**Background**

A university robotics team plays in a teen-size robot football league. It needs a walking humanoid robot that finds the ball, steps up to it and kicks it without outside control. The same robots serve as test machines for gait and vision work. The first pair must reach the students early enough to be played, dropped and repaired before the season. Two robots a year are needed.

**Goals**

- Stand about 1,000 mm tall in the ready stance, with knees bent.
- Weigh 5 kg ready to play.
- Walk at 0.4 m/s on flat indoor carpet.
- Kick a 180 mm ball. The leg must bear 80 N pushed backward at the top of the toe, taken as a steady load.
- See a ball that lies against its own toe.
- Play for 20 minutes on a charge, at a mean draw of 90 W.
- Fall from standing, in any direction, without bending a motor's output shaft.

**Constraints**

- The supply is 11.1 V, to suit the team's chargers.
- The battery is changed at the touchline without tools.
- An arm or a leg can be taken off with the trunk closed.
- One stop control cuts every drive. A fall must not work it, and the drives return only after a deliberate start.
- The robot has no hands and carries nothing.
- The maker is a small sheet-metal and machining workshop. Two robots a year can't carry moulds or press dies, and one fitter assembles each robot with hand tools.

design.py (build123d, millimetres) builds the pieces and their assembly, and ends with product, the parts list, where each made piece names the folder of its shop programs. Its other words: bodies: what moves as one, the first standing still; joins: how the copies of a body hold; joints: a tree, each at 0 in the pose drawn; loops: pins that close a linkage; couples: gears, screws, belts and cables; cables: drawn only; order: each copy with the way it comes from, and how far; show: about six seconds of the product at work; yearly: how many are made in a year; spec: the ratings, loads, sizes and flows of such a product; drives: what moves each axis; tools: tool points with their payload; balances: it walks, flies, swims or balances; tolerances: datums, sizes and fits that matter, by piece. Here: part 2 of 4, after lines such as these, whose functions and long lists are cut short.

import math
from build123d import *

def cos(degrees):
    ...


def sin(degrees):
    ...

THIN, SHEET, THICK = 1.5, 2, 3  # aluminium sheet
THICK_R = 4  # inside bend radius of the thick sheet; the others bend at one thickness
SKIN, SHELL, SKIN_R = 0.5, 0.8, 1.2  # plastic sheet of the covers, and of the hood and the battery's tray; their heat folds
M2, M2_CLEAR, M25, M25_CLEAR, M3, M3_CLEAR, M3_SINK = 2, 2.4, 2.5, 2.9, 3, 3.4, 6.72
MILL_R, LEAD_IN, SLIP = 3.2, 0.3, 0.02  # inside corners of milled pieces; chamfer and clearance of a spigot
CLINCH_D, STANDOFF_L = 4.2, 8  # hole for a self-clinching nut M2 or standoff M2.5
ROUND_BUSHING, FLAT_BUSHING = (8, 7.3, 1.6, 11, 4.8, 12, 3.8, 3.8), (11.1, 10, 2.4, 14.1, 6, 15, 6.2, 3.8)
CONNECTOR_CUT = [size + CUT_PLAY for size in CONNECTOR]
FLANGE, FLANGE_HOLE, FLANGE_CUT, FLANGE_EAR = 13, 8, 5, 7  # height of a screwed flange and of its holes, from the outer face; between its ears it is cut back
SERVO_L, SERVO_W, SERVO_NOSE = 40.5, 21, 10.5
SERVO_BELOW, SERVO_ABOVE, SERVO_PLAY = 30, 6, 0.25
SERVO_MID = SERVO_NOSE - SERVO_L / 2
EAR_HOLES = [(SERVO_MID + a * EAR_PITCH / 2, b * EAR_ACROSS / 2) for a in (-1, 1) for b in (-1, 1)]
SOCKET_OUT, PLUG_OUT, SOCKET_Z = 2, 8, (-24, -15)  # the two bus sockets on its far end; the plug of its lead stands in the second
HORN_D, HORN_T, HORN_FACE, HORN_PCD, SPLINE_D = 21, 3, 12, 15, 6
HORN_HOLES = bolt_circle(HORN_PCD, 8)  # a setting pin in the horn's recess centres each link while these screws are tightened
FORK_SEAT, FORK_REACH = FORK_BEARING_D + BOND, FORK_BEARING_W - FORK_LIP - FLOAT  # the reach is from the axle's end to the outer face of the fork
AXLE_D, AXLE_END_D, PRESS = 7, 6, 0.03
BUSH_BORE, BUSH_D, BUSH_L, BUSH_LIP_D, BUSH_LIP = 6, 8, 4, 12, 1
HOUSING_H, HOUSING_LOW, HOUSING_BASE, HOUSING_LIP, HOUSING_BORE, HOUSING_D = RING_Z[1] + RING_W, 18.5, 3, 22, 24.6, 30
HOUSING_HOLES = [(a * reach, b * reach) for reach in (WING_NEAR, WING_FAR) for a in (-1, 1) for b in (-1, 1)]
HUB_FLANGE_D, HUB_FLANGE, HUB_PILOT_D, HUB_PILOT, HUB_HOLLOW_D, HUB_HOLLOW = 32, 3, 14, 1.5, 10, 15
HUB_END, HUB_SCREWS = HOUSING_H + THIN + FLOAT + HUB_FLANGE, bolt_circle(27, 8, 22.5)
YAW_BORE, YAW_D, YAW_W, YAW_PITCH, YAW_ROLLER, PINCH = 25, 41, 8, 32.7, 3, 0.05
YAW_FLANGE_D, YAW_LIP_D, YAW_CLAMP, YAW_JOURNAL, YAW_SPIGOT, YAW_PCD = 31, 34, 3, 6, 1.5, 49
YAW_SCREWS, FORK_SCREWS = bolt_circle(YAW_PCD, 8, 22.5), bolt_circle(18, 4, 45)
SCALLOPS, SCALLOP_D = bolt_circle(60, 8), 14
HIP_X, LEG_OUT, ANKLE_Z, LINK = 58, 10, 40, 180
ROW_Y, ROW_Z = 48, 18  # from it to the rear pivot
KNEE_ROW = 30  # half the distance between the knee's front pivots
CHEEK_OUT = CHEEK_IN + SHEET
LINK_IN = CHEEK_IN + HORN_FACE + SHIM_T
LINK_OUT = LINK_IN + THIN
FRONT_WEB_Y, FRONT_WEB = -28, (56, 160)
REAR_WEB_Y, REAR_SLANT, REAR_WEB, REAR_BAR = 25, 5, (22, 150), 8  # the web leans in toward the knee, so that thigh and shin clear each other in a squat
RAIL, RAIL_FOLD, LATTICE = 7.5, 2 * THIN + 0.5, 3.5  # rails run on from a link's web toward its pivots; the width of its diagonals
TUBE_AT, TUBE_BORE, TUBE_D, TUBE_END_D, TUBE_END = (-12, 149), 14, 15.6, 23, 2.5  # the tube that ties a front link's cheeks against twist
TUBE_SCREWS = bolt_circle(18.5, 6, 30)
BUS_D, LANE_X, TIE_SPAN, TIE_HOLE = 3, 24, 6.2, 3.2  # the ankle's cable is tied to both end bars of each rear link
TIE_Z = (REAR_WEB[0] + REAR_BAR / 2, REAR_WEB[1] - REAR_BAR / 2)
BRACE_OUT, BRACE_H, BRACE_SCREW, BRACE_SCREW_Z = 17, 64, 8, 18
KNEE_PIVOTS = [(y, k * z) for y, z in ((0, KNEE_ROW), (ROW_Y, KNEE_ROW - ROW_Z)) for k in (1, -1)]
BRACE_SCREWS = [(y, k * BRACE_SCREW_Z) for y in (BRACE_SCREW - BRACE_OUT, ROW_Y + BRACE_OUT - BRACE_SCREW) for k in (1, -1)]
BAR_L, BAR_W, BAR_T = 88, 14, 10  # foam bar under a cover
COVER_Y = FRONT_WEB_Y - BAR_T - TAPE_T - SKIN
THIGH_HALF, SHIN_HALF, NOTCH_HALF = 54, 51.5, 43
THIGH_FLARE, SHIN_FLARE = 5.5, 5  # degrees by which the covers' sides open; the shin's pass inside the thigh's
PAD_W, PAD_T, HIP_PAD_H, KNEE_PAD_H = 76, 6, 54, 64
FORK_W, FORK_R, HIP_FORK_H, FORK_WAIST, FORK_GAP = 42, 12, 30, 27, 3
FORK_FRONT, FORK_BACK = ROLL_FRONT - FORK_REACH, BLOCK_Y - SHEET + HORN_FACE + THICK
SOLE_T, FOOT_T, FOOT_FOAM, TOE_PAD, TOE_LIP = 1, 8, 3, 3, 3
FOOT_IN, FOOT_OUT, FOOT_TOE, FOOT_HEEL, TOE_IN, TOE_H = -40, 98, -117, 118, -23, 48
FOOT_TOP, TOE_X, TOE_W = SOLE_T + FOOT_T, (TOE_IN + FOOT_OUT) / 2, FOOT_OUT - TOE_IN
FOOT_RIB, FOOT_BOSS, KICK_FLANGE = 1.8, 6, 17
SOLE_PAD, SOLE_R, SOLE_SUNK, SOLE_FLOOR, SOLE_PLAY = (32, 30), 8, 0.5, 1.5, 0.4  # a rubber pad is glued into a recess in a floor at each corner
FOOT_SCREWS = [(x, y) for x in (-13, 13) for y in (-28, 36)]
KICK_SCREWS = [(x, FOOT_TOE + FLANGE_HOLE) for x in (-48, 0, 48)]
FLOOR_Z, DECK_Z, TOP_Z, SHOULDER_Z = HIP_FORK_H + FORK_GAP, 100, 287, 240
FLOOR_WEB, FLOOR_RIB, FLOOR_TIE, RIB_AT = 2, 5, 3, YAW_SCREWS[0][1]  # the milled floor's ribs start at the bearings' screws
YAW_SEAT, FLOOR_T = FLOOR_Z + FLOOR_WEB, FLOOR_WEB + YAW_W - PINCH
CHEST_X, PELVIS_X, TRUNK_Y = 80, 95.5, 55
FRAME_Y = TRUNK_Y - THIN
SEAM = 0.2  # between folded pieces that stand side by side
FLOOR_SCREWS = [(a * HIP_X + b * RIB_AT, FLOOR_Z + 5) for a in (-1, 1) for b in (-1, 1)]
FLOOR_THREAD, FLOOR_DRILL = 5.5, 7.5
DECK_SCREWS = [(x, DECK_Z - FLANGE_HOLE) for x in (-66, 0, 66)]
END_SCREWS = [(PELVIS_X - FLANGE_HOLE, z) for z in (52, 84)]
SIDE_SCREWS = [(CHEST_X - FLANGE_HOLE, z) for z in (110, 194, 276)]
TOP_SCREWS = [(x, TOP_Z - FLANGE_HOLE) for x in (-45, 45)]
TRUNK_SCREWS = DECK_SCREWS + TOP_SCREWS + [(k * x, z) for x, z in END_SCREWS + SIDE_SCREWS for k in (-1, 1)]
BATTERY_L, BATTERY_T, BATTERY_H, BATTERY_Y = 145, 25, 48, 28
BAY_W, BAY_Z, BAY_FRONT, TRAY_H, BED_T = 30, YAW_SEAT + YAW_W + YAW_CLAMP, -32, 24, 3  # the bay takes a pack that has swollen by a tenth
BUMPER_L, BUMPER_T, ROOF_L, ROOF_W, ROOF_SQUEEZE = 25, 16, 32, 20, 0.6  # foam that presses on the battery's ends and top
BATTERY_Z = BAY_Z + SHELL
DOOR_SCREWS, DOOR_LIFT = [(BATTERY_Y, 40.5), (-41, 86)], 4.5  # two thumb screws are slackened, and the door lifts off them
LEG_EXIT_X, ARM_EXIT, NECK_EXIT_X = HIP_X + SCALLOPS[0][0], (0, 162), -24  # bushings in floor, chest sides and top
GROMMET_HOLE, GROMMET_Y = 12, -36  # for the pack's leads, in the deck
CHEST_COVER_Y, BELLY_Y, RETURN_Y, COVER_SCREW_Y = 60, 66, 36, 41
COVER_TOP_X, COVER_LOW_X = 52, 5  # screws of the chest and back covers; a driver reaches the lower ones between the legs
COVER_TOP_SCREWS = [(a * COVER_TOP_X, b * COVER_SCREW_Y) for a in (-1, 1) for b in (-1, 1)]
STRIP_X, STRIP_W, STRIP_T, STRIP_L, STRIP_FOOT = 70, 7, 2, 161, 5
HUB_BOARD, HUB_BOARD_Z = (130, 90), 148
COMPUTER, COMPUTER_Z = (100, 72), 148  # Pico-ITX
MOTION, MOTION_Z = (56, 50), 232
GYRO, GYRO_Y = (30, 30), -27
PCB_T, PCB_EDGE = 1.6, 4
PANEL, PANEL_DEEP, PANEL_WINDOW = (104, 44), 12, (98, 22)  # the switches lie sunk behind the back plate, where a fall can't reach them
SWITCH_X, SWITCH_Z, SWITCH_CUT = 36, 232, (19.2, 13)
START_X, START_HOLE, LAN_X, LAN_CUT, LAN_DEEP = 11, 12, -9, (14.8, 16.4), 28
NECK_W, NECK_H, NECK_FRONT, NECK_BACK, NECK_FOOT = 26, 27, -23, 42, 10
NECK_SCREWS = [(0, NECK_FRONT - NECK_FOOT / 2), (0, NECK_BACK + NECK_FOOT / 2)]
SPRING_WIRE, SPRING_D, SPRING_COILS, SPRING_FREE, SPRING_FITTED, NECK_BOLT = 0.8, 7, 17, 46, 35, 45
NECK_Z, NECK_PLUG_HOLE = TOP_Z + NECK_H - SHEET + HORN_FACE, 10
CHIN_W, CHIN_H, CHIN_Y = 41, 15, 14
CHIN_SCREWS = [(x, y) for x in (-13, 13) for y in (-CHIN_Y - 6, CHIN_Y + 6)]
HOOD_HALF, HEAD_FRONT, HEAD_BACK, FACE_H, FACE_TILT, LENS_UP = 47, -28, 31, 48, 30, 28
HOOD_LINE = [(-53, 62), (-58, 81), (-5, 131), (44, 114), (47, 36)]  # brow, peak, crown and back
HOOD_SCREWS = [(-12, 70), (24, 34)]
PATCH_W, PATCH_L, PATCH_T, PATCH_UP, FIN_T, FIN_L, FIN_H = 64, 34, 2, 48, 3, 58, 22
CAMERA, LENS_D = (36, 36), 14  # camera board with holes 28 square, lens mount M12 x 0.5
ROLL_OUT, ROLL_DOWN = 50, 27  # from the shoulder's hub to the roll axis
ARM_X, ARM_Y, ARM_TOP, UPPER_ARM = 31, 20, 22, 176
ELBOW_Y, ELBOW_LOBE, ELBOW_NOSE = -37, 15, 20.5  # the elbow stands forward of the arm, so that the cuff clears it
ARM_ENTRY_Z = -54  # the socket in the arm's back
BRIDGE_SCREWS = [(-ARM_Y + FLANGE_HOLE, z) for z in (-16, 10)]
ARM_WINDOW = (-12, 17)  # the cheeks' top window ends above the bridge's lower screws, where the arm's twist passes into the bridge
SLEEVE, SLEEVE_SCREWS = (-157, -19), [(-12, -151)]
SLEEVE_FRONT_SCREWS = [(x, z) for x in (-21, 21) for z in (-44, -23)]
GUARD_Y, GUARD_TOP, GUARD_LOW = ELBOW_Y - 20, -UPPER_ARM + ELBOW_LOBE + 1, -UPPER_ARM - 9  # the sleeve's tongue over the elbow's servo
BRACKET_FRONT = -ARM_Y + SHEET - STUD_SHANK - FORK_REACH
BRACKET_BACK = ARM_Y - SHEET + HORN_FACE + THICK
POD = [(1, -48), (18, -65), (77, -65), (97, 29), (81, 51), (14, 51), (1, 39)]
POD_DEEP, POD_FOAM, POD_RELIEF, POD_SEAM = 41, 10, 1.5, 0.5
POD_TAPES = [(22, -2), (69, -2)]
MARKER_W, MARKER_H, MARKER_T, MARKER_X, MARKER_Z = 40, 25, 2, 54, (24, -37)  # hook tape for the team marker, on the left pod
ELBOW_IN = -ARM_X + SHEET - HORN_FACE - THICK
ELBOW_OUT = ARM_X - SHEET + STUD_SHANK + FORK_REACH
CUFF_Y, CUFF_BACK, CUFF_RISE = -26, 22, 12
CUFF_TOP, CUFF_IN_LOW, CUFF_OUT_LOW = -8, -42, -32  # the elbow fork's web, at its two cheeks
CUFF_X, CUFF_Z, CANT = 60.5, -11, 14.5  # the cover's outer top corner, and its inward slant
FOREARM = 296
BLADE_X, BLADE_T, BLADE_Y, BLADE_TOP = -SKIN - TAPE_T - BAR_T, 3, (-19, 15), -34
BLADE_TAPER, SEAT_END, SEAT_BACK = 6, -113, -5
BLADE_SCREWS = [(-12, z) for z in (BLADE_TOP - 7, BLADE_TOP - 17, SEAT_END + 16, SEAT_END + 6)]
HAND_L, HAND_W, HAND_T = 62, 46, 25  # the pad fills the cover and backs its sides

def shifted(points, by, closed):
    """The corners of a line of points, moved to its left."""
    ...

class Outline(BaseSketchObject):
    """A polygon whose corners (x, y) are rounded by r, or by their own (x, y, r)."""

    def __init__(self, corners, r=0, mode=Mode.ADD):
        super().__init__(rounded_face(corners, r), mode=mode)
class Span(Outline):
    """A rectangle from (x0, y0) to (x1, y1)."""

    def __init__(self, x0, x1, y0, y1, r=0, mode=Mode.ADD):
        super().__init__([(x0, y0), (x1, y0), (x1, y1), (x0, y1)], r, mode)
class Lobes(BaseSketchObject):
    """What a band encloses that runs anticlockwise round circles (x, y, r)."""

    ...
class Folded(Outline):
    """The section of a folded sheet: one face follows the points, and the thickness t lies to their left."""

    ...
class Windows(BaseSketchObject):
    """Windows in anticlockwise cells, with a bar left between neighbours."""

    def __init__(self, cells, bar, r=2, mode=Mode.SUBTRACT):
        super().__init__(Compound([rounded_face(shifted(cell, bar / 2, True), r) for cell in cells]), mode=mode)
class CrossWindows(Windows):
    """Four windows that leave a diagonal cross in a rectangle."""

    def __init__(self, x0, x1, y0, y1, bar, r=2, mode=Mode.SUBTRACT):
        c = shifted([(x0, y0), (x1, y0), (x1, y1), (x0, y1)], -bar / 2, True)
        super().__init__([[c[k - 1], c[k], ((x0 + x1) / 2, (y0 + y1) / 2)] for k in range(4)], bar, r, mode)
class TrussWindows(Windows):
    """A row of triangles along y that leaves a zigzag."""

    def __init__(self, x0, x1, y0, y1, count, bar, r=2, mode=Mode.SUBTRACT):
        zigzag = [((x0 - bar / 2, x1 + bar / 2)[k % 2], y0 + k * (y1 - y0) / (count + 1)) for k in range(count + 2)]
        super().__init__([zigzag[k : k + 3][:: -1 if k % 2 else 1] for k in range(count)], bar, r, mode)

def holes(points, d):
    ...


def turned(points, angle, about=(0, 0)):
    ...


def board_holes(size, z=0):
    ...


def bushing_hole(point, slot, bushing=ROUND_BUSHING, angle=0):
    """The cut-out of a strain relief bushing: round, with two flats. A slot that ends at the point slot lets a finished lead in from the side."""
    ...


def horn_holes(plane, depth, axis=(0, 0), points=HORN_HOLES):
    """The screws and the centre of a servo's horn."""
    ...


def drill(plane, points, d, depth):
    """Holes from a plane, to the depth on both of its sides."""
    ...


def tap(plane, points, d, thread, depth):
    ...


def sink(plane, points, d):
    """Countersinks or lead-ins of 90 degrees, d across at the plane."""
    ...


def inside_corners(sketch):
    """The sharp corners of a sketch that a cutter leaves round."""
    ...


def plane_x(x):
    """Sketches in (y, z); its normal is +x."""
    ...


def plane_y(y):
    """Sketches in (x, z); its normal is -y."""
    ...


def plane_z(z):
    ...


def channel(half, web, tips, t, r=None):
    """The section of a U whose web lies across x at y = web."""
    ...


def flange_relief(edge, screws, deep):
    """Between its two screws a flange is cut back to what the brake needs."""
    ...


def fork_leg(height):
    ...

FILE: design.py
def make_ankle_fork():
    """A U with a bearing in its front leg and the servo's horn on its back leg."""
    height = ANKLE_Z - FOOT_TOP
    root = height - THICK - THICK_R - 1
    with BuildPart() as fork:
        with BuildSketch(plane_x(-FORK_W / 2)):
            Folded([(FORK_BACK, root), (FORK_BACK, height), (FORK_FRONT, height), (FORK_FRONT, root)], THICK, THICK_R)
        extrude(amount=FORK_W)
        with BuildSketch(plane_y(FORK_FRONT + THICK), plane_y(FORK_BACK)):
            fork_leg(root)
        extrude(amount=THICK)
        drill(plane_y(FORK_FRONT), [(0, 0)], FORK_SEAT, THICK)  # seat for bearing F624ZZ
        horn_holes(plane_y(FORK_BACK), THICK)
        drill(plane_z(height), FOOT_SCREWS, M3_CLEAR, THICK)
        with BuildSketch(plane_z(height)):
            side = [(7, -35), (7, -25), (16, -19), (16, 27), (7, 33), (7, 44)]
            Outline(side + [(-x, y) for x, y in side[::-1]], 4)
        extrude(amount=-THICK, mode=Mode.SUBTRACT)
    return fork.part


# ---- Links: z runs from the block's pivot to the knee's. Thigh and shin share them
def link_back(rails, web):
    """The back of a link, on y = 0 with the cheeks toward +y: a web, and a rail along each cheek."""
    with BuildPart() as back:
        with BuildSketch(plane_z(rails[0])):
            channel(LINK_OUT, 0, RAIL_FOLD, THIN)
        extrude(amount=rails[1] - rails[0])
        with BuildSketch(Plane.XZ):
            Span(RAIL - LINK_OUT, LINK_OUT - RAIL, -LINK, web[0], 5)
            Span(RAIL - LINK_OUT, LINK_OUT - RAIL, web[1], 2 * LINK, 5)
        extrude(amount=-THIN, mode=Mode.SUBTRACT)
    return back.part


def make_front_link():
    (low, high), edge, start, half = FRONT_WEB, FRONT_WEB_Y + RAIL_FOLD, 10, LINK_OUT - RAIL
    with BuildPart() as link:
        add(Pos(0, FRONT_WEB_Y, 0) * link_back((start, high), FRONT_WEB))
        with BuildSketch(plane_x(LINK_IN), plane_x(-LINK_OUT)):
            Lobes([(0, 0, 11.5), (0, LINK, 8), (edge, high, 0), (edge, start, 0)])
            holes([(0, LINK)], BUSH_D)  # seat H7 for a flanged bush 6 x 8 x 4
            holes(turned(TUBE_SCREWS, 0, TUBE_AT), M2_CLEAR)
            holes([TUBE_AT], TUBE_BORE - 2)
            TrussWindows(-22, 4, 10, 148, 5, LATTICE)
        extrude(amount=THIN)
        horn_holes(Plane.YZ, LINK_OUT)
        with BuildSketch(plane_y(FRONT_WEB_Y)):
            CrossWindows(-half, half, low + 15, low + 43, 3, 1, Mode.ADD)
            Span(-half, half, low + 46, high - 46, 3)
            CrossWindows(-half, half, high - 43, high - 15, 3, 1, Mode.ADD)
            with Locations(*((0, z) for z in (low + 7.5, high - 7.5))), GridLocations(27, 1, 3, 1):
                SlotOverall(24, 8)
        extrude(amount=-THIN, mode=Mode.SUBTRACT)
    return link.part


def make_link_tube():
    half = [(TUBE_BORE / 2, LINK_IN), (TUBE_END_D / 2, LINK_IN), (TUBE_END_D / 2, LINK_IN - TUBE_END), (TUBE_D / 2, LINK_IN - TUBE_END)]
    with BuildPart() as tube:
        with BuildSketch(Plane.XZ):
            Outline(half + [(r, -z) for r, z in half[::-1]])
        revolve(axis=Axis.Z)
        for k in (-1, 1):
            drill(plane_z(k * LINK_IN), TUBE_SCREWS, M2, TUBE_END)
    return tube.part


REAR_BACK = Pos(0, REAR_WEB_Y, 0) * Rot(REAR_SLANT, 0, 0) * Rot(0, 0, 180)  # on the outer face of a rear link's web, with y inward


def make_rear_link():
    (low, high), rails, half = REAR_WEB, (8, LINK - 6), LINK_OUT - RAIL
    fold = lambda z, inward=RAIL_FOLD: tuple((REAR_BACK * Pos(0, inward, z)).position)[1:]
    zigzag = [(-3, z) if k % 2 else fold(z, RAIL_FOLD + 0.8) for k, z in enumerate((10, 26, 48, 68, 88, 108, 128, 150))]
    with BuildPart() as link:
        add(REAR_BACK * link_back(rails, REAR_WEB))
        with BuildSketch(plane_x(LINK_IN), plane_x(-LINK_OUT)):
            Lobes([(0, 0, 7.5), (*fold(rails[0]), 0), (*fold(rails[1]), 0), (0, LINK, 7.5)])
            holes([(0, 0), (0, LINK)], BUSH_D)  # seats H7 for flanged bushes 6 x 8 x 4
            Windows([zigzag[k : k + 3][:: 1 if k % 2 else -1] for k in range(len(zigzag) - 2)], LATTICE, 1.5)
        extrude(amount=THIN)
        with BuildSketch(Plane(REAR_BACK * Plane.XZ.location)):
            CrossWindows(-half, half, low + REAR_BAR, high - REAR_BAR, LATTICE, 2, Mode.ADD)
            with Locations((-LANE_X, TIE_Z[0]), (LANE_X, TIE_Z[0]), (0, TIE_Z[1])), GridLocations(TIE_SPAN, 1, 2, 1):
                Circle(TIE_HOLE / 2)
        extrude(amount=-THIN, mode=Mode.SUBTRACT)
    return link.part


# ---- Knee: y = 0 at its front pivots
def make_knee_cheek():
    front, back = -BRACE_OUT + 2 * THIN + 0.5, ROW_Y + BRACE_OUT - 2 * THIN - 0.5
    half = [(back, 24), (6, KNEE_ROW + 8), (front, KNEE_ROW + 8)]
    with BuildPart() as cheek:
        with BuildSketch(Plane.YZ):
            Outline(half + [(y, -z) for y, z in half[::-1]], 4)
            holes(KNEE_PIVOTS, AXLE_END_D)
            holes(BRACE_SCREWS, M2)
            Windows([[(-9, 0), (45, 0), (43, 25), (9, 34), (-4, 22)], [(-9, 0), (-4, -22), (9, -34), (43, -25), (45, 0)]], 4.5, 3)
        extrude(amount=SHEET)
    return cheek.part


def make_knee_brace(notched=False):
    """The back one has no bars across its ends: the ankle's cable swings down into the open cross."""
    x, z, bar = 29, BRACE_H / 2 - 4.5, 4.5
    with BuildPart() as brace:
        with BuildSketch(plane_z(-BRACE_H / 2)):
            channel(CHEEK_OUT + THIN, 0, BRACE_SCREW + 4, THIN)
        extrude(amount=BRACE_H)
        with BuildSketch(Plane.XZ):
            CrossWindows(-x, x, -z, z, bar, mode=Mode.ADD)
            if notched:
                far = [(2 * k * (x + bar / 2), 2 * (z + bar / 2)) for k in (1, -1)]
                Windows([[(0, 0), *turned(far, angle)] for angle in (0, 180)], bar, mode=Mode.ADD)
        extrude(amount=-THIN, mode=Mode.SUBTRACT)
        drill(Plane.YZ, [(BRACE_SCREW, k * BRACE_SCREW_Z) for k in (-1, 1)], M2_CLEAR, CHEEK_OUT + THIN)
        flange_relief(BRACE_SCREW + 4, [(BRACE_SCREW, k * BRACE_SCREW_Z) for k in (-1, 1)], 4)
    return brace.part


def make_knee_back_brace():
    return make_knee_brace(True)


# ---- Feet, drawn as the left one, under its roll axis
FOOT_FRONT = FOOT_TOE - TOE_PAD - TOE_LIP
FOOT_OUTLINE = [(TOE_IN, FOOT_FRONT, 3), (FOOT_OUT, FOOT_FRONT, 3), (FOOT_OUT, FOOT_HEEL, 4), (TOE_IN, FOOT_HEEL, 4), (FOOT_IN, FOOT_HEEL - 34, 6), (FOOT_IN, FOOT_TOE + 27, 6)]


SOLE_AT = [(x + k * (SOLE_PAD[0] / 2 + FOOT_RIB), y + j * (SOLE_PAD[1] / 2 + FOOT_RIB)) for x, k in ((TOE_IN, 1), (FOOT_OUT, -1)) for y, j in ((FOOT_FRONT, 1), (FOOT_HEEL, -1))]


def make_left_foot_plate():  # ribs and floors
    """A rim, a frame under the ankle fork, and ribs between them; the two that reach the outer corners taper."""
    toe_in, toe_out, heel_out, heel_in, back, front = shifted(FOOT_OUTLINE, FOOT_RIB / 2, True)
    (x0, y0), (x1, y1), grow = FOOT_SCREWS[0], FOOT_SCREWS[-1], (FOOT_BOSS - FOOT_RIB) / 2
    x0, y0, x1, y1 = x0 - grow, y0 - grow, x1 + grow, y1 + grow
    bosses = turned(KICK_SCREWS, 0, (TOE_X, 0))
    toe, side = (bosses[0][0], toe_in[1]), (toe_out[0], (y0 + y1) / 2)
    with BuildPart() as foot:
        with BuildSketch(plane_z(SOLE_T)) as ribs:
            Outline(FOOT_OUTLINE)
            Windows([[toe, toe_out, (x1 - FOOT_RIB, y0), (x0, y0)], [toe_out, side, (x1, side[1]), (x1, y0 + FOOT_RIB)], [side, heel_out, (x1, y1 - FOOT_RIB), (x1, side[1])],
                     [heel_out, heel_in, (x0, y1), (x1 - FOOT_RIB, y1)], [heel_in, back, front, toe_in, toe, (x0, y0), (x0, y1)]], FOOT_RIB, MILL_R)
            Windows([[FOOT_SCREWS[k] for k in (0, 2, 3, 1)]], FOOT_BOSS, MILL_R)
            Span(TOE_X - FOOT_RIB / 2, TOE_X + FOOT_RIB / 2, toe[1], y0 + (TOE_X - x1) * (toe_out[1] - y0) / (toe_out[0] - x1))
            with Locations(*bosses):
                Circle(FOOT_BOSS / 2)
            fillet(inside_corners(ribs), MILL_R)
        extrude(amount=FOOT_T)
        with BuildSketch(plane_z(SOLE_T)) as floors:
            for x, y in SOLE_AT:
                u, v = (math.copysign(size / 2 + FOOT_RIB, way) for size, way in zip(SOLE_PAD, (x, y)))
                Outline([(x - u, y - v, SOLE_R + FOOT_RIB), (x + u, y - v, SOLE_R * (x < 0)), (x + 2 * u, y), (x + 2 * u, y + 2 * v), (x - u, y + 2 * v)])
            Outline(FOOT_OUTLINE, mode=Mode.INTERSECT)
            add(ribs.sketch_local)
            fillet(inside_corners(floors), MILL_R)
        extrude(amount=SOLE_FLOOR)
        with BuildSketch(plane_z(SOLE_T)), Locations(*SOLE_AT):
            RectangleRounded(*SOLE_PAD, SOLE_R)
        extrude(amount=SOLE_SUNK, mode=Mode.SUBTRACT)
        drill(plane_z(FOOT_TOP), FOOT_SCREWS + bosses, M3, FOOT_T)
    return foot.part


def make_right_foot_plate():
    return mirror(make_left_foot_plate(), Plane.YZ)


def make_kick_plate():
    with BuildPart() as plate:
        with BuildSketch(plane_x(-TOE_W / 2)):
            Folded([(FOOT_TOE, TOE_H), (FOOT_TOE, FOOT_TOP), (FOOT_TOE + KICK_FLANGE, FOOT_TOP)], SHEET)
        extrude(amount=TOE_W)
        with BuildSketch(plane_y(FOOT_TOE)):
            with GridLocations(48, 1, 2, 1):  # a post that widens toward its root stands over each screw
                Outline([(-11, 18), (11, 18), (20.5, TOE_H - 5), (-20.5, TOE_H - 5)], 4)
        extrude(amount=-SHEET, mode=Mode.SUBTRACT)
        drill(plane_z(FOOT_TOP), KICK_SCREWS, M3_CLEAR, SHEET)
    return plate.part


def make_sole():
    return pad(*(size - SOLE_PLAY for size in SOLE_PAD), SOLE_T + SOLE_SUNK, SOLE_R)


def make_foot_cover():
    with BuildPart() as cover:
        with BuildSketch():
            Outline(FOOT_OUTLINE)
            Span(-FORK_W / 2 - 1, FORK_W / 2 + 1, FORK_FRONT - 1, FORK_BACK + 1, 1, Mode.SUBTRACT)
            Span(FOOT_IN - 1, FOOT_OUT + 1, FOOT_FRONT - 1, FOOT_TOE + KICK_FLANGE + 0.5, 0, Mode.SUBTRACT)
        extrude(amount=FOOT_FOAM)
    return cover.part


def pad(x, y, t, r=2):
    with BuildPart() as block:
        with BuildSketch():
            RectangleRounded(x, y, r)
        extrude(amount=t)
    return block.part


def make_toe_pad():
    return pad(TOE_W, TOE_H - FOOT_TOP, TOE_PAD)


def make_hip_pad():
    return pad(PAD_W, HIP_PAD_H, PAD_T)


def make_knee_pad():
    return pad(PAD_W, KNEE_PAD_H, PAD_T)


def make_foam_bar():
    return pad(BAR_L, BAR_W, BAR_T)


# ---- Leg covers, in the frame of the front link
def leg_cover(half, flare, side, notch):
    """A folded U with the given side panels (y, z); the notch clears the block as the link swings."""
    low, high, fold = side[0][1], side[-1][1], 4
    panel = Plane((half, COVER_Y, 0), x_dir=(sin(flare), cos(flare), 0), z_dir=(cos(flare), -sin(flare), 0))
    with BuildPart() as cover:
        with BuildSketch(plane_z(low)):
            Folded([(0, COVER_Y), (half, COVER_Y), (half + fold * sin(flare), COVER_Y + fold * cos(flare))], SKIN, SKIN_R)
        extrude(amount=high - low)
        with BuildSketch(panel):
            Outline([(fold, low, 0), *((y - COVER_Y, z) for y, z in side), (fold, high, 0)], 3)
        extrude(amount=-SKIN)
        mirror(about=Plane.YZ)
        with BuildSketch(plane_y(COVER_Y)):
            Span(-NOTCH_HALF, NOTCH_HALF, low - 5, notch, 1.5)
        extrude(amount=-SKIN, mode=Mode.SUBTRACT)
    return cover.part


def make_thigh_cover():
    return leg_cover(THIGH_HALF, THIGH_FLARE, [(-24, 10), (44, 34), (54, 70), (54, 186), (40, 212), (-24, 202)], 32)


def make_shin_cover():
    return leg_cover(SHIN_HALF, SHIN_FLARE, [(-26, 10), (40, 30), (51, 54), (39, 130), (24, 195), (-20, 204)], 24)


# ---- Trunk: two T-shaped plates with folded shelves and walls between them
SHELF_X = PELVIS_X - FLANGE - SEAM


def trunk_plate(y):
    half = [(PELVIS_X, FLOOR_Z, 2), (PELVIS_X, DECK_Z, 2), (CHEST_X, DECK_Z, 1), (CHEST_X, TOP_Z, 2)]
    with BuildPart() as plate:
        with BuildSketch(plane_y(y)):
            Outline(half + [(-x, z, r) for x, z, r in half[::-1]])
            holes(TRUNK_SCREWS, M2_CLEAR)
            holes(FLOOR_SCREWS, M25_CLEAR)
            for k in (-1, 1):  # windows
                with Locations((k * 42, 0)):
                    CrossWindows(-40, 40, FLOOR_Z + 14, DECK_Z - 12, 4)
        extrude(amount=THIN)
    return plate.part

def make_trunk_front():
    with BuildPart() as plate:
        add(trunk_plate(-FRAME_Y))
        drill(plane_y(-FRAME_Y), board_holes(COMPUTER, COMPUTER_Z) + board_holes(MOTION, MOTION_Z), CLINCH_D, THIN)
        with BuildSketch(plane_y(-FRAME_Y)):  # windows
            CrossWindows(-40, 40, 99, 203, 4, 3, Mode.ADD)
            Span(-18, 18, 208, 281, 4)
            for k in (-1, 1):
                Outline([(k * x, z) for x, z in ((52, 99), (66, 99), (66, 114), (74, 120), (74, 184), (66, 190), (66, 203), (52, 203))], 4)
                Span(k * 30, k * 74, 208, 271, 4)
        extrude(amount=THIN, mode=Mode.SUBTRACT)
    return plate.part


def make_trunk_back():
    with BuildPart() as plate:
        add(trunk_plate(TRUNK_Y))
        drill(plane_y(TRUNK_Y), board_holes(HUB_BOARD, HUB_BOARD_Z) + board_holes(PANEL, SWITCH_Z), CLINCH_D, THIN)
        with BuildSketch(plane_y(TRUNK_Y)):
            Windows([[(-57, 97), (57, 97), (0, 148)], [(57, 199), (-57, 199), (0, 148)]], 4, 3, Mode.ADD)
            for k in (-1, 1):
                Outline([(k * x, z) for x, z in ((3, 148), (42, 113), (66, 113), (74, 120), (74, 183), (42, 183))], 3)
                Span(k * 55, k * 74, 201, 270, 4)
            Span(-42, 42, 202, 215, 4)
            Span(-50, 50, 256, 273, 4)
            with Locations((0, SWITCH_Z)):
                RectangleRounded(*PANEL_WINDOW, 3)
        extrude(amount=THIN, mode=Mode.SUBTRACT)
    return plate.part


def make_switch_panel():
    with BuildPart() as panel:
        with BuildSketch():
            RectangleRounded(*PANEL, 3)
            holes(board_holes(PANEL), M25_CLEAR)
            with Locations((0, -PANEL[1] / 2), (0, PANEL[1] / 2)):
                RectangleRounded(PANEL[0] - 4 * PCB_EDGE, PANEL[1] - PANEL_WINDOW[1] - 2, 4, mode=Mode.SUBTRACT)
            with Locations((-SWITCH_X, 0), (SWITCH_X, 0)):
                Rectangle(*SWITCH_CUT, mode=Mode.SUBTRACT)
            with Locations((LAN_X, 0)):
                Rectangle(*LAN_CUT, mode=Mode.SUBTRACT)
            holes([(START_X, 0)], START_HOLE)
        extrude(amount=THIN)
    return panel.part


def shelf(z, flanged, half, screws):
    """A sheet under z whose front and back flanges hang down and take the trunk plates' screws."""
    with BuildPart() as sheet:
        with BuildSketch(plane_x(-flanged)):
            Folded([(FRAME_Y, z - FLANGE), (FRAME_Y, z), (-FRAME_Y, z), (-FRAME_Y, z - FLANGE)], THIN)
        extrude(amount=2 * flanged)
        with BuildSketch(plane_z(z)):
            RectangleRounded(2 * half, 2 * (FRAME_Y - 2 * THIN), 2)
        extrude(amount=-THIN)
        drill(Plane.XZ, screws, CLINCH_D, FRAME_Y)
        with BuildSketch(Plane.XZ):
            for (left, _), (right, _) in zip(screws, screws[1:]):
                Span(left + FLANGE_EAR, right - FLANGE_EAR, z - FLANGE - FLANGE_CUT, z - FLANGE + FLANGE_CUT, 4)
        extrude(amount=FRAME_Y, both=True, mode=Mode.SUBTRACT)
    return sheet.part


COVER_LOW_SCREWS = [(a * COVER_LOW_X, b * COVER_SCREW_Y) for a in (-1, 1) for b in (-1, 1)]
HIPS = [(-HIP_X, 0), (HIP_X, 0)]


def floor_ribs():
    with GridLocations(1, 2 * RIB_AT, 1, 2):
        Rectangle(2 * HIP_X, FLOOR_TIE)
    with Locations(*HIPS):
        Circle(YAW_PCD / 2 + M3)
        with GridLocations(2 * RIB_AT, 1, 2, 1):
            Rectangle(FLOOR_RIB, 2 * FRAME_Y)


def make_pelvis_floor():
    """Two bearing seats, each with four ribs to the trunk plates; thin webs carry the gyro, the covers and the cables' bushings."""
    with BuildPart() as floor:
        with BuildSketch(plane_z(FLOOR_Z)) as ribs:
            floor_ribs()
            fillet(inside_corners(ribs), MILL_R)
            for hip in HIPS:
                holes(turned(SCALLOPS, 0, hip), SCALLOP_D)
        extrude(amount=FLOOR_T)
        with BuildSketch(plane_z(FLOOR_Z)) as webs:
            floor_ribs()
            Span(-GYRO[0] / 2 - 1, GYRO[0] / 2 + 1, -COVER_SCREW_Y - 3, -RIB_AT + 1, 2)
            Span(-COVER_LOW_X - 3, COVER_LOW_X + 3, RIB_AT - 1, COVER_SCREW_Y + 3, 2)
            for k in (-1, 1):
                Span(k * HIP_X, k * PELVIS_X, -RIB_AT, RIB_AT, 3)
            fillet(inside_corners(webs), MILL_R)
            Span(1 - COVER_LOW_X, COVER_LOW_X - 1, RIB_AT + 4, COVER_SCREW_Y - 4, MILL_R, Mode.SUBTRACT)
            holes(COVER_LOW_SCREWS, M2)
            holes([(0, GYRO_Y)], 20)
            holes(board_holes(GYRO, GYRO_Y), CLINCH_D)
        extrude(amount=FLOOR_WEB)
        with BuildSketch(plane_z(FLOOR_Z)):
            for k in (-1, 1):
                bushing_hole((k * LEG_EXIT_X, 0), (k * PELVIS_X, 0), FLAT_BUSHING, 90)
        extrude(amount=FLOOR_WEB, mode=Mode.SUBTRACT)
        top = plane_z(FLOOR_Z + FLOOR_T)
        drill(top, HIPS, YAW_LIP_D, FLOOR_T)
        drill(top, HIPS, YAW_D, YAW_W - PINCH)  # seats H7 for the crossed roller bearings, each as deep as its own outer ring is wide, less PINCH
        sink(top, HIPS, YAW_D + 2 * LEAD_IN)
        drill(top, [point for hip in HIPS for point in turned(YAW_SCREWS, 0, hip)], M3, FLOOR_T)
        for k in (-1, 1):
            tap(plane_y(k * FRAME_Y), FLOOR_SCREWS, M25, FLOOR_THREAD, FLOOR_DRILL)
    return floor.part


def make_pelvis_deck():
    with BuildPart() as deck:
        add(shelf(DECK_Z, SHELF_X, PELVIS_X, DECK_SCREWS))
        with BuildSketch(plane_z(DECK_Z)):
            with GridLocations(CHEST_X + PELVIS_X, 15, 2, 6):
                RectangleRounded(9, 10, 2)
            for k in (-1, 1):
                with Locations((k * 46, 0)):
                    CrossWindows(-30, 30, -47, 47, 4, 3, Mode.ADD)
            Span(-12, 12, -26, 16, 5)  # cables to hips and gyro
            with Locations((0, GROMMET_Y)):
                Circle(GROMMET_HOLE / 2)
        extrude(amount=-THIN, mode=Mode.SUBTRACT)
    return deck.part


def make_chest_top():
    with BuildPart() as top:
        add(shelf(TOP_Z, CHEST_X - FLANGE - SEAM, CHEST_X, TOP_SCREWS))
        with BuildSketch(plane_z(TOP_Z)):
            Span(-SERVO_W / 2 - 1.5, SERVO_W / 2 + 1.5, -20, NECK_BACK - 0.5, 3)
            bushing_hole((NECK_EXIT_X, 0), (NECK_EXIT_X, -12), angle=90)
            for k in (-1, 1):
                with Locations((k * 55, 0)):
                    CrossWindows(-21, 21, -35, 35, 4, 3, Mode.ADD)
                for j in (-1, 1):
                    Outline([(k * x, j * y) for x, y in ((17, 9), (30, 9), (30, 39), (46, 39), (46, 47), (17, 47))], 3)
                    Span(k * 58, k * 76, j * 39, j * 47, 3)
        extrude(amount=-THIN, mode=Mode.SUBTRACT)
        drill(plane_z(TOP_Z), COVER_TOP_SCREWS, CLINCH_D, THIN)
        drill(plane_z(TOP_Z), NECK_SCREWS, M3_CLEAR, THIN)
    return top.part


def wall(x, t, low, high, screws):
    """A side wall at x with its flanges turned inward, with holes for clinch nuts."""
    with BuildPart() as sheet:
        with BuildSketch(plane_z(low)):
            Folded([(x - FLANGE, -FRAME_Y), (x, -FRAME_Y), (x, FRAME_Y), (x - FLANGE, FRAME_Y)], t)
        extrude(amount=high - low)
        drill(Plane.XZ, screws, CLINCH_D, FRAME_Y)
        with BuildSketch(Plane.XZ):
            for (_, under), (_, over) in zip(screws, screws[1:]):
                Span(x - FLANGE - FLANGE_CUT, x - FLANGE + FLANGE_CUT, under + FLANGE_EAR, over - FLANGE_EAR, 4)
        extrude(amount=FRAME_Y, both=True, mode=Mode.SUBTRACT)
    return sheet.part


def make_chest_side():
    with BuildPart() as side:
        add(wall(CHEST_X, THIN, DECK_Z, TOP_Z - THIN, SIDE_SCREWS))
        with BuildSketch(plane_x(CHEST_X)):
            CrossWindows(-46, 46, DECK_Z + 5, 150, 4, 3, Mode.ADD)
            for k in (-1, 1):
                Outline([(k * y, z) for y, z in ((9, 155), (46, 155), (46, 193), (2.5, 193), (2.5, 175), (9, 168))], 4)
            bushing_hole(ARM_EXIT, (12, ARM_EXIT[1]))
            for angle, far in ((0, 49), (90, 44), (180, 49), (270, 45)):  # between the housing's wings
                Windows([turned([(13, -13), (far, -far), (far, far), (13, 13)], angle, (0, SHOULDER_Z))], 7, 3, Mode.ADD)
        extrude(amount=-THIN, mode=Mode.SUBTRACT)
        drill(plane_x(CHEST_X), turned(HOUSING_HOLES, 0, (0, SHOULDER_Z)), M25_CLEAR, THIN)
        drill(plane_x(CHEST_X), [(0, SHOULDER_Z)], HOUSING_BORE, THIN)
    return side.part


def make_left_pelvis_end():
    with BuildPart() as end:
        add(wall(PELVIS_X, THIN, YAW_SEAT + SEAM, DECK_Z - THIN, END_SCREWS))
        with BuildSketch(plane_x(PELVIS_X)):
            CrossWindows(-46, 14, YAW_SEAT + 6, DECK_Z - 7, 4, mode=Mode.ADD)
            Span(19, 46, 68, DECK_Z - 7, 3)
        extrude(amount=-THIN, mode=Mode.SUBTRACT)
    return end.part


def make_right_pelvis_end():
    with BuildPart() as end:
        add(wall(PELVIS_X, THIN, YAW_SEAT + SEAM, DECK_Z - THIN, END_SCREWS))
        with BuildSketch(plane_x(PELVIS_X)):  # for the pack, its plug and the fingers
            Span(BAY_FRONT, BATTERY_Y + BAY_W / 2 + 1, BAY_Z, DECK_Z + 5, 2)
        extrude(amount=-THIN, mode=Mode.SUBTRACT)
        drill(plane_x(PELVIS_X), DOOR_SCREWS, CLINCH_D, THIN)
    return mirror(end.part, Plane.YZ)


def make_battery_door():
    (_, low), (front, high), top = *DOOR_SCREWS, DECK_Z - 2
    with BuildPart() as door:
        with BuildSketch(Plane.YZ):
            Outline([(BAY_FRONT - 2, BAY_Z - 2), (12, BAY_Z - 2), (18, low - DOOR_LIFT), (49, low - DOOR_LIFT), (49, top), (front - 7, top),
                     (front - 7, high - DOOR_LIFT), (BAY_FRONT - 2, high - DOOR_LIFT)], 2)
            with Locations(*((y, z - DOOR_LIFT) for y, z in DOOR_SCREWS)):
                SlotCenterToCenter(2 * DOOR_LIFT, M3_CLEAR, rotation=90, mode=Mode.SUBTRACT)
            CrossWindows(BAY_FRONT + 2, 14, BAY_Z + 2, top - 4, 3.5)
            Span(19, 44, 68, top - 4, 3, Mode.SUBTRACT)
        extrude(amount=THIN)
    return door.part


def make_battery_tray():
    """It reaches out through the end wall, so that the pack never rubs on a metal edge."""
    with BuildPart() as tray:
        with BuildSketch(plane_x(-PELVIS_X)):
            channel(BAY_W / 2 + SHELL, 0, TRAY_H, SHELL, SKIN_R)
        extrude(amount=PELVIS_X + BATTERY_L / 2)
    return tray.part


def make_battery_bed():
    return pad(BATTERY_L, BAR_W, BED_T)


def make_battery_bumper():
    return pad(BUMPER_L, BATTERY_T - 3, BUMPER_T)


def make_battery_roof():
    """A long ramp leads the pack under it."""
    deep, end = DECK_Z - THIN - BATTERY_Z - BATTERY_H + ROOF_SQUEEZE, ROOF_L / 2
    with BuildPart() as roof:
        with BuildSketch():
            Outline([(-end, 0), (end, 0), (end, deep), (0, deep), (-end, 1)])
        extrude(amount=ROOF_W / 2, both=True)
    return roof.part


def make_pelvis_pad():
    with BuildPart() as foam:
        with BuildSketch():
            Span(-7, 7, FLOOR_Z + 3, DECK_Z - 3, 2)
            holes([(0, z) for _, z in END_SCREWS], 5)
        extrude(amount=PAD_T)
    return foam.part


def trunk_cover(line):
    """A cover folded over the top and under the floor; the line (y, z) is its inner face."""
    y = math.copysign(1, line[1][0])
    with BuildPart() as cover:
        with BuildSketch(plane_x(-CHEST_X)):
            Folded(line, SKIN, 2)
        extrude(amount=2 * CHEST_X)
        drill(plane_z(TOP_Z), [(k * COVER_TOP_X, y * COVER_SCREW_Y) for k in (-1, 1)], M2_CLEAR, SKIN)
        drill(plane_z(FLOOR_Z), [(k * COVER_LOW_X, y * COVER_SCREW_Y) for k in (-1, 1)], M2_CLEAR, SKIN)
    return cover.part


def make_chest_cover():
    chest, belly = SKIN - CHEST_COVER_Y, SKIN - BELLY_Y
    return trunk_cover([(-RETURN_Y, FLOOR_Z), (belly, FLOOR_Z), (belly, DECK_Z - 18, 30), (chest, DECK_Z + 12, 30), (chest, TOP_Z), (-RETURN_Y, TOP_Z)])


def make_back_cover():
    back = CHEST_COVER_Y - SKIN
    with BuildPart() as cover:
        add(trunk_cover([(RETURN_Y, TOP_Z), (back, TOP_Z), (back, FLOOR_Z), (RETURN_Y, FLOOR_Z)]))
        drill(plane_z(TOP_Z), COVER_TOP_SCREWS[1::2], M3_CLEAR, SKIN)  # these screws hold the strap too
        with BuildSketch(plane_y(CHEST_COVER_Y)):
            with Locations((0, SWITCH_Z)):
                RectangleRounded(2 * SWITCH_X + 34, 28, 4)
            with Locations((0, 202), (0, 262)), GridLocations(10, 1, 11, 1):
                SlotOverall(18, 4, rotation=90)  # vents
        extrude(amount=SKIN, mode=Mode.SUBTRACT)
        with BuildSketch(plane_z(TOP_Z)):
            Span(-NECK_W / 2 - 1, NECK_W / 2 + 1, RETURN_Y - 5, NECK_BACK + NECK_FOOT + 0.5, 1)
        extrude(amount=SKIN, mode=Mode.SUBTRACT)
    return cover.part


def make_side_strip():
    half, low = STRIP_W / 2, -STRIP_L
    with BuildPart() as strip:
        with BuildSketch():
            Outline([(-half, 0), (-half, low), (half + STRIP_FOOT, low), (half + STRIP_FOOT, low + STRIP_W), (half, low + STRIP_W), (half, 0)], 1.5)
        extrude(amount=STRIP_T / 2, both=True)
    return strip.part


def make_top_strip():
    return pad(2 * (STRIP_X + STRIP_FOOT) + STRIP_W, STRIP_W, STRIP_T, 1.5)


# ---- Neck and head
def make_neck_mount():
    front, back = NECK_FRONT, NECK_BACK
    with BuildPart() as mount:
        with BuildSketch(plane_x(-NECK_W / 2)):
            Folded([(front - NECK_FOOT, 0), (front + SHEET, 0), (front + SHEET, NECK_H - SHEET), (back - SHEET, NECK_H - SHEET), (back - SHEET, 0), (back + NECK_FOOT, 0)], SHEET)
        extrude(amount=NECK_W)
        with BuildSketch(plane_z(NECK_H)):
            with Locations((0, -SERVO_MID)):
                RectangleRounded(SERVO_W + 2 * SERVO_PLAY, SERVO_L + 2 * SERVO_PLAY, 2)
        extrude(amount=-SHEET, mode=Mode.SUBTRACT)
        drill(plane_z(NECK_H), turned(EAR_HOLES, -90), M2, SHEET)
        drill(Plane.XY, NECK_SCREWS, M3_CLEAR, SHEET)
        drill(plane_y(back), [(0, NECK_H - SHEET + SOCKET_Z[1])], NECK_PLUG_HOLE, SHEET)  # the servo's plug goes straight in through it
    return mount.part


def make_neck_spring():
    return ring(SPRING_D - 2 * SPRING_WIRE, SPRING_D, SPRING_FITTED)


def make_neck_bracket():
    y, top = CHIN_Y, CHIN_H - SHEET
    with BuildPart() as bracket:
        with BuildSketch(plane_x(-CHIN_W / 2)):
            Folded([(-y - 11, top), (-y, top), (-y, 0), (y, 0), (y, top), (y + 11, top)], SHEET)
        extrude(amount=CHIN_W)
        horn_holes(Plane.XY, SHEET, points=HORN_HOLES[1::2])
        drill(plane_z(CHIN_H), CHIN_SCREWS, M2, SHEET)
        with BuildSketch():
            for k in (-1, 1):
                Span(k * 10, k * 17, -5, 5, 2)
        extrude(amount=SHEET, mode=Mode.SUBTRACT)
    return bracket.part


HEAD_HALF = HOOD_HALF - SHELL
FACE = Plane((0, HEAD_FRONT - LENS_UP * sin(FACE_TILT), CHIN_H + LENS_UP * cos(FACE_TILT)), x_dir=(-1, 0, 0), z_dir=(0, cos(FACE_TILT), sin(FACE_TILT)))  # its normal points into the head


def make_head_frame():
    flat, start = HEAD_HALF - 2 * THIN, HEAD_FRONT + 6
    with BuildPart() as head:
        with BuildSketch(plane_y(start)):
            channel(HEAD_HALF, CHIN_H, CHIN_H + 4, THIN)
        extrude(amount=start - HEAD_BACK)
        with BuildSketch(plane_x(HEAD_HALF - THIN), plane_x(-HEAD_HALF)):
            Outline([(start, CHIN_H + 4, 0), (HEAD_BACK, CHIN_H + 4, 0), (HEAD_BACK - 1, 42), (-4, 76), (start, 76)], 5)
            holes(HOOD_SCREWS, CLINCH_D)
            Outline([(start + 3.5, 22), (19, 22), (19, 49), (2, 65), (start + 3.5, 65)], 4, Mode.SUBTRACT)
        extrude(amount=THIN)
        with BuildSketch(plane_x(-flat)):
            Folded([(HEAD_FRONT - FACE_H * sin(FACE_TILT), CHIN_H + FACE_H * cos(FACE_TILT)), (HEAD_FRONT, CHIN_H), (start, CHIN_H)], THIN)
        extrude(amount=2 * flat)
        drill(FACE, [(0, 0)], LENS_D + 3, THIN)
        drill(FACE, board_holes(CAMERA), CLINCH_D, THIN)
        drill(plane_z(CHIN_H), CHIN_SCREWS, M2_CLEAR, THIN)
        with BuildSketch(plane_z(CHIN_H)):
            Span(-16, 16, -15, 15, 4)
            for k in (-1, 1):
                Span(k * 19, k * 40, -19, HEAD_BACK - 5, 4)
        extrude(amount=THIN, mode=Mode.SUBTRACT)
    return head.part


PEAK, CROWN = (Vector(0, *p) for p in HOOD_LINE[1:3])
SLOPE = Plane(PEAK, x_dir=(1, 0, 0), z_dir=Vector(1, 0, 0).cross(CROWN - PEAK))  # the hood's outer face; y runs up it
SLOPE_L = (CROWN - PEAK).length


def make_head_hood():
    fold, low, high = SHELL + SKIN_R, 3, SLOPE_L - 3
    ends = [SLOPE.from_local_coords((0, v, -fold - 1)) for v in (low, high)]
    with BuildPart() as hood:
        with BuildSketch(plane_x(fold - HOOD_HALF)):
            Folded(HOOD_LINE[::-1], SHELL, SKIN_R)
        extrude(amount=2 * (HOOD_HALF - fold))
        with BuildSketch(Plane(SLOPE.from_local_coords((0, high, 0)), x_dir=(1, 0, 0), z_dir=-SLOPE.y_dir)):
            channel(HOOD_HALF, 0, -fold - 1, SHELL, SKIN_R)
        extrude(amount=high - low)
        with BuildSketch(plane_x(HEAD_HALF), plane_x(-HOOD_HALF)):
            Outline([(ends[0].Y, ends[0].Z, 0), (-50, 62), (-34, 14), (-24, -24), (-10, -24), (28, -6), (45, 30), (42, 111), (ends[1].Y, ends[1].Z, 0)], 3)
            holes(HOOD_SCREWS, M2_CLEAR)
        extrude(amount=SHELL)
    return hood.part


def make_hood_patch():
    return pad(PATCH_W / 2 - FIN_T / 2, PATCH_L, PATCH_T, 1.5)


def make_hood_fin():
    with BuildPart() as fin:
        with BuildSketch(Plane.YZ):
            Outline([(0, 0), (FIN_L, 0), (FIN_L - 4, 6, 2), (14, FIN_H, 2), (0, 2)])
        extrude(amount=FIN_T / 2, both=True)
    return fin.part


# ---- Shoulder: x = 0 is the face of the hub, z = 0 the pitch axis
def make_left_shoulder_bracket():
    low, high, roll, fold = -21, 18, (ROLL_OUT, -ROLL_DOWN), THICK + THICK_R + 1
    with BuildPart() as bracket:
        with BuildSketch(plane_z(low)):
            Folded([(fold, BRACKET_BACK), (0, BRACKET_BACK), (0, BRACKET_FRONT), (fold, BRACKET_FRONT)], THICK, THICK_R)
        extrude(amount=high - low)
        with BuildSketch(plane_y(BRACKET_FRONT + THICK), plane_y(BRACKET_BACK)):
            Lobes([(fold, low, 0), (*roll, 12), (fold, high, 0)])
            Outline([(13, -17), (36, -27), (39, -15), (13, 8)], 3, Mode.SUBTRACT)
        extrude(amount=THICK)
        drill(plane_y(BRACKET_FRONT), [roll], FORK_SEAT, THICK)  # seat for bearing F624ZZ
        horn_holes(plane_y(BRACKET_BACK), THICK, roll)
        drill(Plane.YZ, HUB_SCREWS, M2_CLEAR, THICK)
        drill(Plane.YZ, [(0, 0)], HUB_PILOT_D, THICK)
    return bracket.part


def make_right_shoulder_bracket():
    return mirror(make_left_shoulder_bracket(), Plane.YZ)


def make_shoulder_foam():
    with BuildPart() as foam:
        with BuildSketch(Plane.XZ):
            Outline(shifted(POD, SKIN + SKIN_R, True), 3)
            holes([(ROLL_OUT, -ROLL_DOWN)], HORN_D + 2)
            Span(POD_TAPES[0][0] + BAR_W / 2, POD_TAPES[1][0] - BAR_W / 2, -8, 38, 6, Mode.SUBTRACT)
        extrude(amount=POD_FOAM)
    return foam.part


def make_shoulder_pod_a():
    """The left front and right back pod: a faceted shield with its three upper edges folded back."""
    fold, folded = SKIN + SKIN_R, (3, 4, 5)
    corners = [Vector(x, 0, z) for x, z in POD]
    with BuildPart() as pod:
        with BuildSketch(Plane.XZ):
            Outline([(*p, 0 if k >= folded[0] else 4) for k, p in enumerate(shifted(POD, fold, True))])
        extrude(amount=-SKIN)
        for k in folded:
            along = corners[k + 1] - corners[k]
            inward = along.normalized().cross(Vector(0, 1, 0))
            with BuildSketch(Plane(corners[k] + along.normalized() * POD_RELIEF, x_dir=inward, z_dir=along)):
                Folded([(fold + 1, 0), (0, 0), (0, -fold - 2)], SKIN, SKIN_R)
            extrude(amount=along.length - 2 * POD_RELIEF)
            with BuildSketch(Plane(corners[k] + along.normalized() * POD_SEAM, x_dir=inward, z_dir=along)):
                Span(0, SKIN, -POD_DEEP, -fold - 1)
            extrude(amount=along.length - 2 * POD_SEAM)
    return pod.part


def make_shoulder_pod_b():
    return mirror(make_shoulder_pod_a(), Plane.YZ)


def make_marker_patch():
    return pad(MARKER_W, MARKER_H, MARKER_T)


# ---- Upper arm: the origin is on the shoulder's roll axis
def make_left_upper_arm():
    low, elbow, edge = -UPPER_ARM - ELBOW_LOBE, (ELBOW_Y, -UPPER_ARM), ARM_Y - 2 * SHEET - 1
    nose = ELBOW_Y - ELBOW_NOSE + 2
    with BuildPart() as arm:
        with BuildSketch(plane_z(low)):
            channel(ARM_X, ARM_Y, edge, SHEET)
        extrude(amount=ARM_TOP - low)
        with BuildSketch(plane_x(ARM_X - SHEET), plane_x(-ARM_X)):
            Outline([(edge, low), (edge, ARM_TOP), (-ARM_Y + 4.5, ARM_TOP, 3), (-ARM_Y + 4.5, -30, 5), (-ARM_Y + 2.5, -40, 5), (-ARM_Y + 2.5, -UPPER_ARM + ELBOW_LOBE, 3), (nose, -UPPER_ARM + ELBOW_LOBE, 10), (nose, low, 10)])
            holes(BRIDGE_SCREWS, M2_CLEAR)
            holes(SLEEVE_SCREWS, M2)
            TrussWindows(-13, 12, -148, -40, 4, 3.5)
            Span(-7, 12, -162, -146, 3, Mode.SUBTRACT)
            Span(-7, 12, *ARM_WINDOW, 4, Mode.SUBTRACT)
        extrude(amount=SHEET)
        with BuildSketch(plane_x(-ARM_X)):
            with Locations((ELBOW_Y - SERVO_MID, -UPPER_ARM)):
                RectangleRounded(SERVO_L + 2 * SERVO_PLAY, SERVO_W + 2 * SERVO_PLAY, 2)
        extrude(amount=SHEET, mode=Mode.SUBTRACT)
        drill(plane_x(-ARM_X), turned(EAR_HOLES, 180, elbow), M2, SHEET)
        drill(plane_x(ARM_X), [elbow], AXLE_END_D, SHEET)
        with BuildSketch(plane_x(ARM_X)):
            Span(ELBOW_Y + 10, 11, low + 4.5, -UPPER_ARM + 9, 4)
            Span(nose - 1, ELBOW_Y - 10, low - 1, -UPPER_ARM + ELBOW_LOBE + 1)  # a driver reaches the servo's ears past it
        extrude(amount=-SHEET, mode=Mode.SUBTRACT)
        with BuildSketch(plane_y(ARM_Y)):
            with Locations((0, SERVO_MID)):
                RectangleRounded(SERVO_W + 2 * SERVO_PLAY, SERVO_L + 2 * SERVO_PLAY, 2)
            with Locations((0, ARM_ENTRY_Z)):
                Rectangle(*CONNECTOR_CUT)
            for k in (-1, 1):
                Span(k * 9, k * 23, -64, -39, 4)
                Span(k * 15, k * 23, -34, 16, 3)
            TrussWindows(-23.5, 23.5, -166, -64, 3, 4, 3, Mode.ADD)
            Span(-23, 23, low + 5, -166, 4)
        extrude(amount=SHEET, mode=Mode.SUBTRACT)
        drill(plane_y(ARM_Y), turned(EAR_HOLES, 90), M2, SHEET)
    return arm.part


def make_right_upper_arm():
    return mirror(make_left_upper_arm(), Plane.YZ)


def make_idler_bridge():
    with BuildPart() as bridge:
        with BuildSketch(plane_z(-ARM_TOP)):
            channel(ARM_X - SHEET, -ARM_Y, FLANGE - ARM_Y, SHEET)
        extrude(amount=2 * ARM_TOP - 6)
        with BuildSketch(plane_y(-ARM_Y)):
            for x, z in SLEEVE_FRONT_SCREWS[::2]:
                Lobes([(x, z, 3), (x + 3, -ARM_TOP, 0), (x - 3, -ARM_TOP, 0)])
        extrude(amount=-SHEET)
        drill(plane_y(-ARM_Y), SLEEVE_FRONT_SCREWS, M2, SHEET)
        drill(plane_y(-ARM_Y), [(0, 0)], AXLE_END_D, SHEET)
        drill(Plane.YZ, BRIDGE_SCREWS, M2, ARM_X)
        with BuildSketch(plane_y(-ARM_Y)):
            for k in (-1, 1):
                Span(k * 9, k * 20, -16, 10, 3)
        extrude(amount=-SHEET, mode=Mode.SUBTRACT)
    return bridge.part


def make_arm_sleeve():
    with BuildPart() as sleeve:
        with BuildSketch(plane_z(SLEEVE[0])):
            channel(ARM_X + SKIN, -ARM_Y - SKIN, ARM_Y - 3, SKIN, SKIN_R)
        extrude(amount=SLEEVE[1] - SLEEVE[0])
        with BuildSketch(Plane.YZ):
            Folded([(-ARM_Y - SKIN, SLEEVE[0]), (-ARM_Y - SKIN, GUARD_TOP), (GUARD_Y, GUARD_TOP, 9), (GUARD_Y, GUARD_LOW)], SKIN, SKIN_R)
        extrude(amount=ARM_X - SKIN_R, both=True)
        drill(Plane.YZ, SLEEVE_SCREWS, M2_CLEAR, ARM_X + SKIN)
        drill(plane_y(-ARM_Y), SLEEVE_FRONT_SCREWS, M2_CLEAR, SKIN)
    return sleeve.part


# ---- Forearm: the origin is on the elbow's axis; blade and cover lie in the canted frame
CANTED = Pos(CUFF_X, 0, CUFF_Z) * Rot(0, CANT, 0)
SEAT_X = BLADE_X - BLADE_T


def canted_point(x, z):
    return turned([(x, z)], -CANT, (CUFF_X, CUFF_Z))[0]

def make_left_elbow_fork():
    """Two cheeks and the blade's seat, all folded back from one web that runs down behind the cover as a gusset."""
    web, fold = CUFF_Y + SKIN, THICK + THICK_R
    edge, inner, outer = web + fold + 1, ELBOW_IN + fold, ELBOW_OUT - fold
    with BuildPart() as fork:
        with BuildSketch(plane_y(web)):  # gusset
            gusset = [(SEAT_X - fold, BLADE_TOP, 0), (SEAT_X - fold, SEAT_END, 0), (-31, SEAT_END, 3), (-38, -82, 20), (-76, -60, 6)]
            Outline([(inner, CUFF_TOP), (outer, CUFF_TOP), (outer, CUFF_OUT_LOW), *((*canted_point(x, z), r) for x, z, r in gusset), (inner, CUFF_IN_LOW)])
            Outline([(-26, -18), (-26, -40), (8, -70), (19, -30), (19, -18)], 5, Mode.SUBTRACT)
        extrude(amount=-THICK)
        with BuildSketch(plane_z(CUFF_TOP)):
            Folded([(ELBOW_IN, edge), (ELBOW_IN, web), (inner + 1, web)], THICK, THICK_R)
        extrude(amount=CUFF_IN_LOW - CUFF_TOP)
        with BuildSketch(plane_x(ELBOW_IN)):
            Lobes([(edge, CUFF_TOP, 0), (edge, CUFF_IN_LOW, 0), (0, 0, 12.5)])
        extrude(amount=THICK)
        horn_holes(plane_x(ELBOW_IN), THICK)
        with BuildSketch(plane_z(CUFF_TOP)):
            Folded([(outer - 1, web), (ELBOW_OUT, web), (ELBOW_OUT, edge)], THICK, THICK_R)
        extrude(amount=CUFF_OUT_LOW - CUFF_TOP)
        with BuildSketch(plane_x(ELBOW_OUT)):
            Lobes([(edge, CUFF_TOP, 0), (edge, CUFF_OUT_LOW, 0), (0, 0, 10.5)])
            holes([(0, 0)], FORK_SEAT)  # seat for bearing F624ZZ
        extrude(amount=-THICK)
        with BuildSketch(Plane(CANTED * plane_z(BLADE_TOP).location)):
            Folded([(SEAT_X - fold - 1, web), (SEAT_X, web), (SEAT_X, SEAT_BACK)], THICK, THICK_R)
        extrude(amount=SEAT_END - BLADE_TOP)
        drill(Plane(CANTED * plane_x(SEAT_X).location), BLADE_SCREWS, M2, THICK)
    return fork.part


def make_right_elbow_fork():
    return mirror(make_left_elbow_fork(), Plane.YZ)


BLADE_OUTLINE = [(BLADE_Y[0], SEAT_END, 50), (BLADE_Y[0] + BLADE_TAPER, -FOREARM, 8), (BLADE_Y[1] - BLADE_TAPER, -FOREARM, 8), (BLADE_Y[1], SEAT_END, 50),
                 (BLADE_Y[1], BLADE_TOP, 3), (BLADE_Y[0], BLADE_TOP, 3)]


def make_forearm_blade():
    middle, bays = sum(BLADE_Y) / 2, 5
    pitch = (FOREARM + SEAT_END - 4) / bays
    with BuildPart() as blade:
        with BuildSketch():
            Outline(BLADE_OUTLINE)
            holes(BLADE_SCREWS, M2_CLEAR)
            Span(-6, 9, BLADE_TOP - 38, BLADE_TOP - 5, 4, Mode.SUBTRACT)  # windows
            Span(-6, 7, SEAT_END + 2, BLADE_TOP - 42, 4, Mode.SUBTRACT)
            for k, half in enumerate((6, 7, 7.5, 7.5, 7)):
                Span(middle - half, middle + half, SEAT_END - (k + 1) * pitch, SEAT_END - k * pitch - 4, 4, Mode.SUBTRACT)
        extrude(amount=BLADE_T)
    return blade.part


def make_hand_pad():
    return pad(HAND_W, HAND_L, HAND_T, 8)


def make_left_forearm_cover():
    edge, end = -4, -FOREARM - 2
    hand = [(-33, end + 68), (-43, end + 64), (-43, end + 20), (-30, end)]
    with BuildPart() as cover:
        with BuildSketch(plane_z(end)):
            Folded([(edge, CUFF_Y), (0, CUFF_Y), (0, CUFF_BACK), (edge, CUFF_BACK)], SKIN, SKIN_R)
        extrude(amount=CUFF_RISE - end)
        with BuildSketch(plane_x(1)):
            Outline([(CUFF_Y - 1, 0), (CUFF_Y + 4, 0), (CUFF_BACK - 4, CUFF_RISE), (CUFF_Y - 1, CUFF_RISE)])
        extrude(amount=edge - 2, mode=Mode.SUBTRACT)
        with BuildSketch(plane_y(CUFF_Y)):
            Outline([(edge, 0, 0), (-62, -6), (-81, -20), (-80, -66), (-42, -92), (-33, -112, 20), (-30, -190, 20), *hand, (edge, end, 0)], 2)
        extrude(amount=-SKIN)
        with BuildSketch(plane_y(CUFF_BACK)):
            Outline([(edge, CUFF_RISE, 0), (-16, CUFF_RISE), (-28, -60), (-28, end), (edge, end, 0)], 2)
        extrude(amount=SKIN)
    return cover.part


def make_right_forearm_cover():
    return mirror(make_left_forearm_cover(), Plane.YZ)


# ---- The hub board, bare
def make_hub_board():
    return board(HUB_BOARD)


def board(size):
    with BuildPart() as pcb:
        with BuildSketch():
            RectangleRounded(*size, 2)
            holes(board_holes(size), 2.7)
        extrude(amount=PCB_T)
    return pcb.part


# ---- Bought parts
USB_X, USB_Z, USB_PLUG = -30, (4, 11.5), (12, 10, 4.5)  # the computer's two ports, and a plug USB type A
SERIAL_AT, INLET_AT, SOCKET_H = (13, 31), (38, 0), 7
MOTION_SOCKETS, GYRO_SOCKET, CAMERA_SOCKET = [(x, -20) for x in (-13, 0, 13)], (0, -11), (0, -13.5)


def block(x0, x1, y0, y1, z0, z1, mode=Mode.ADD):
    with Locations((x0, y0, z0)):
        Box(x1 - x0, y1 - y0, z1 - z0, align=Align.MIN, mode=mode)


def sockets(places, length=10, width=6):
    with Locations(plane_z(PCB_T)), Locations(*places):
        Box(length, width, SOCKET_H, align=(Align.CENTER, Align.CENTER, Align.MIN))


def disc(d, z0, z1, mode=Mode.ADD):
    with Locations((0, 0, (z0 + z1) / 2)):
        Cylinder(d / 2, z1 - z0, mode=mode)
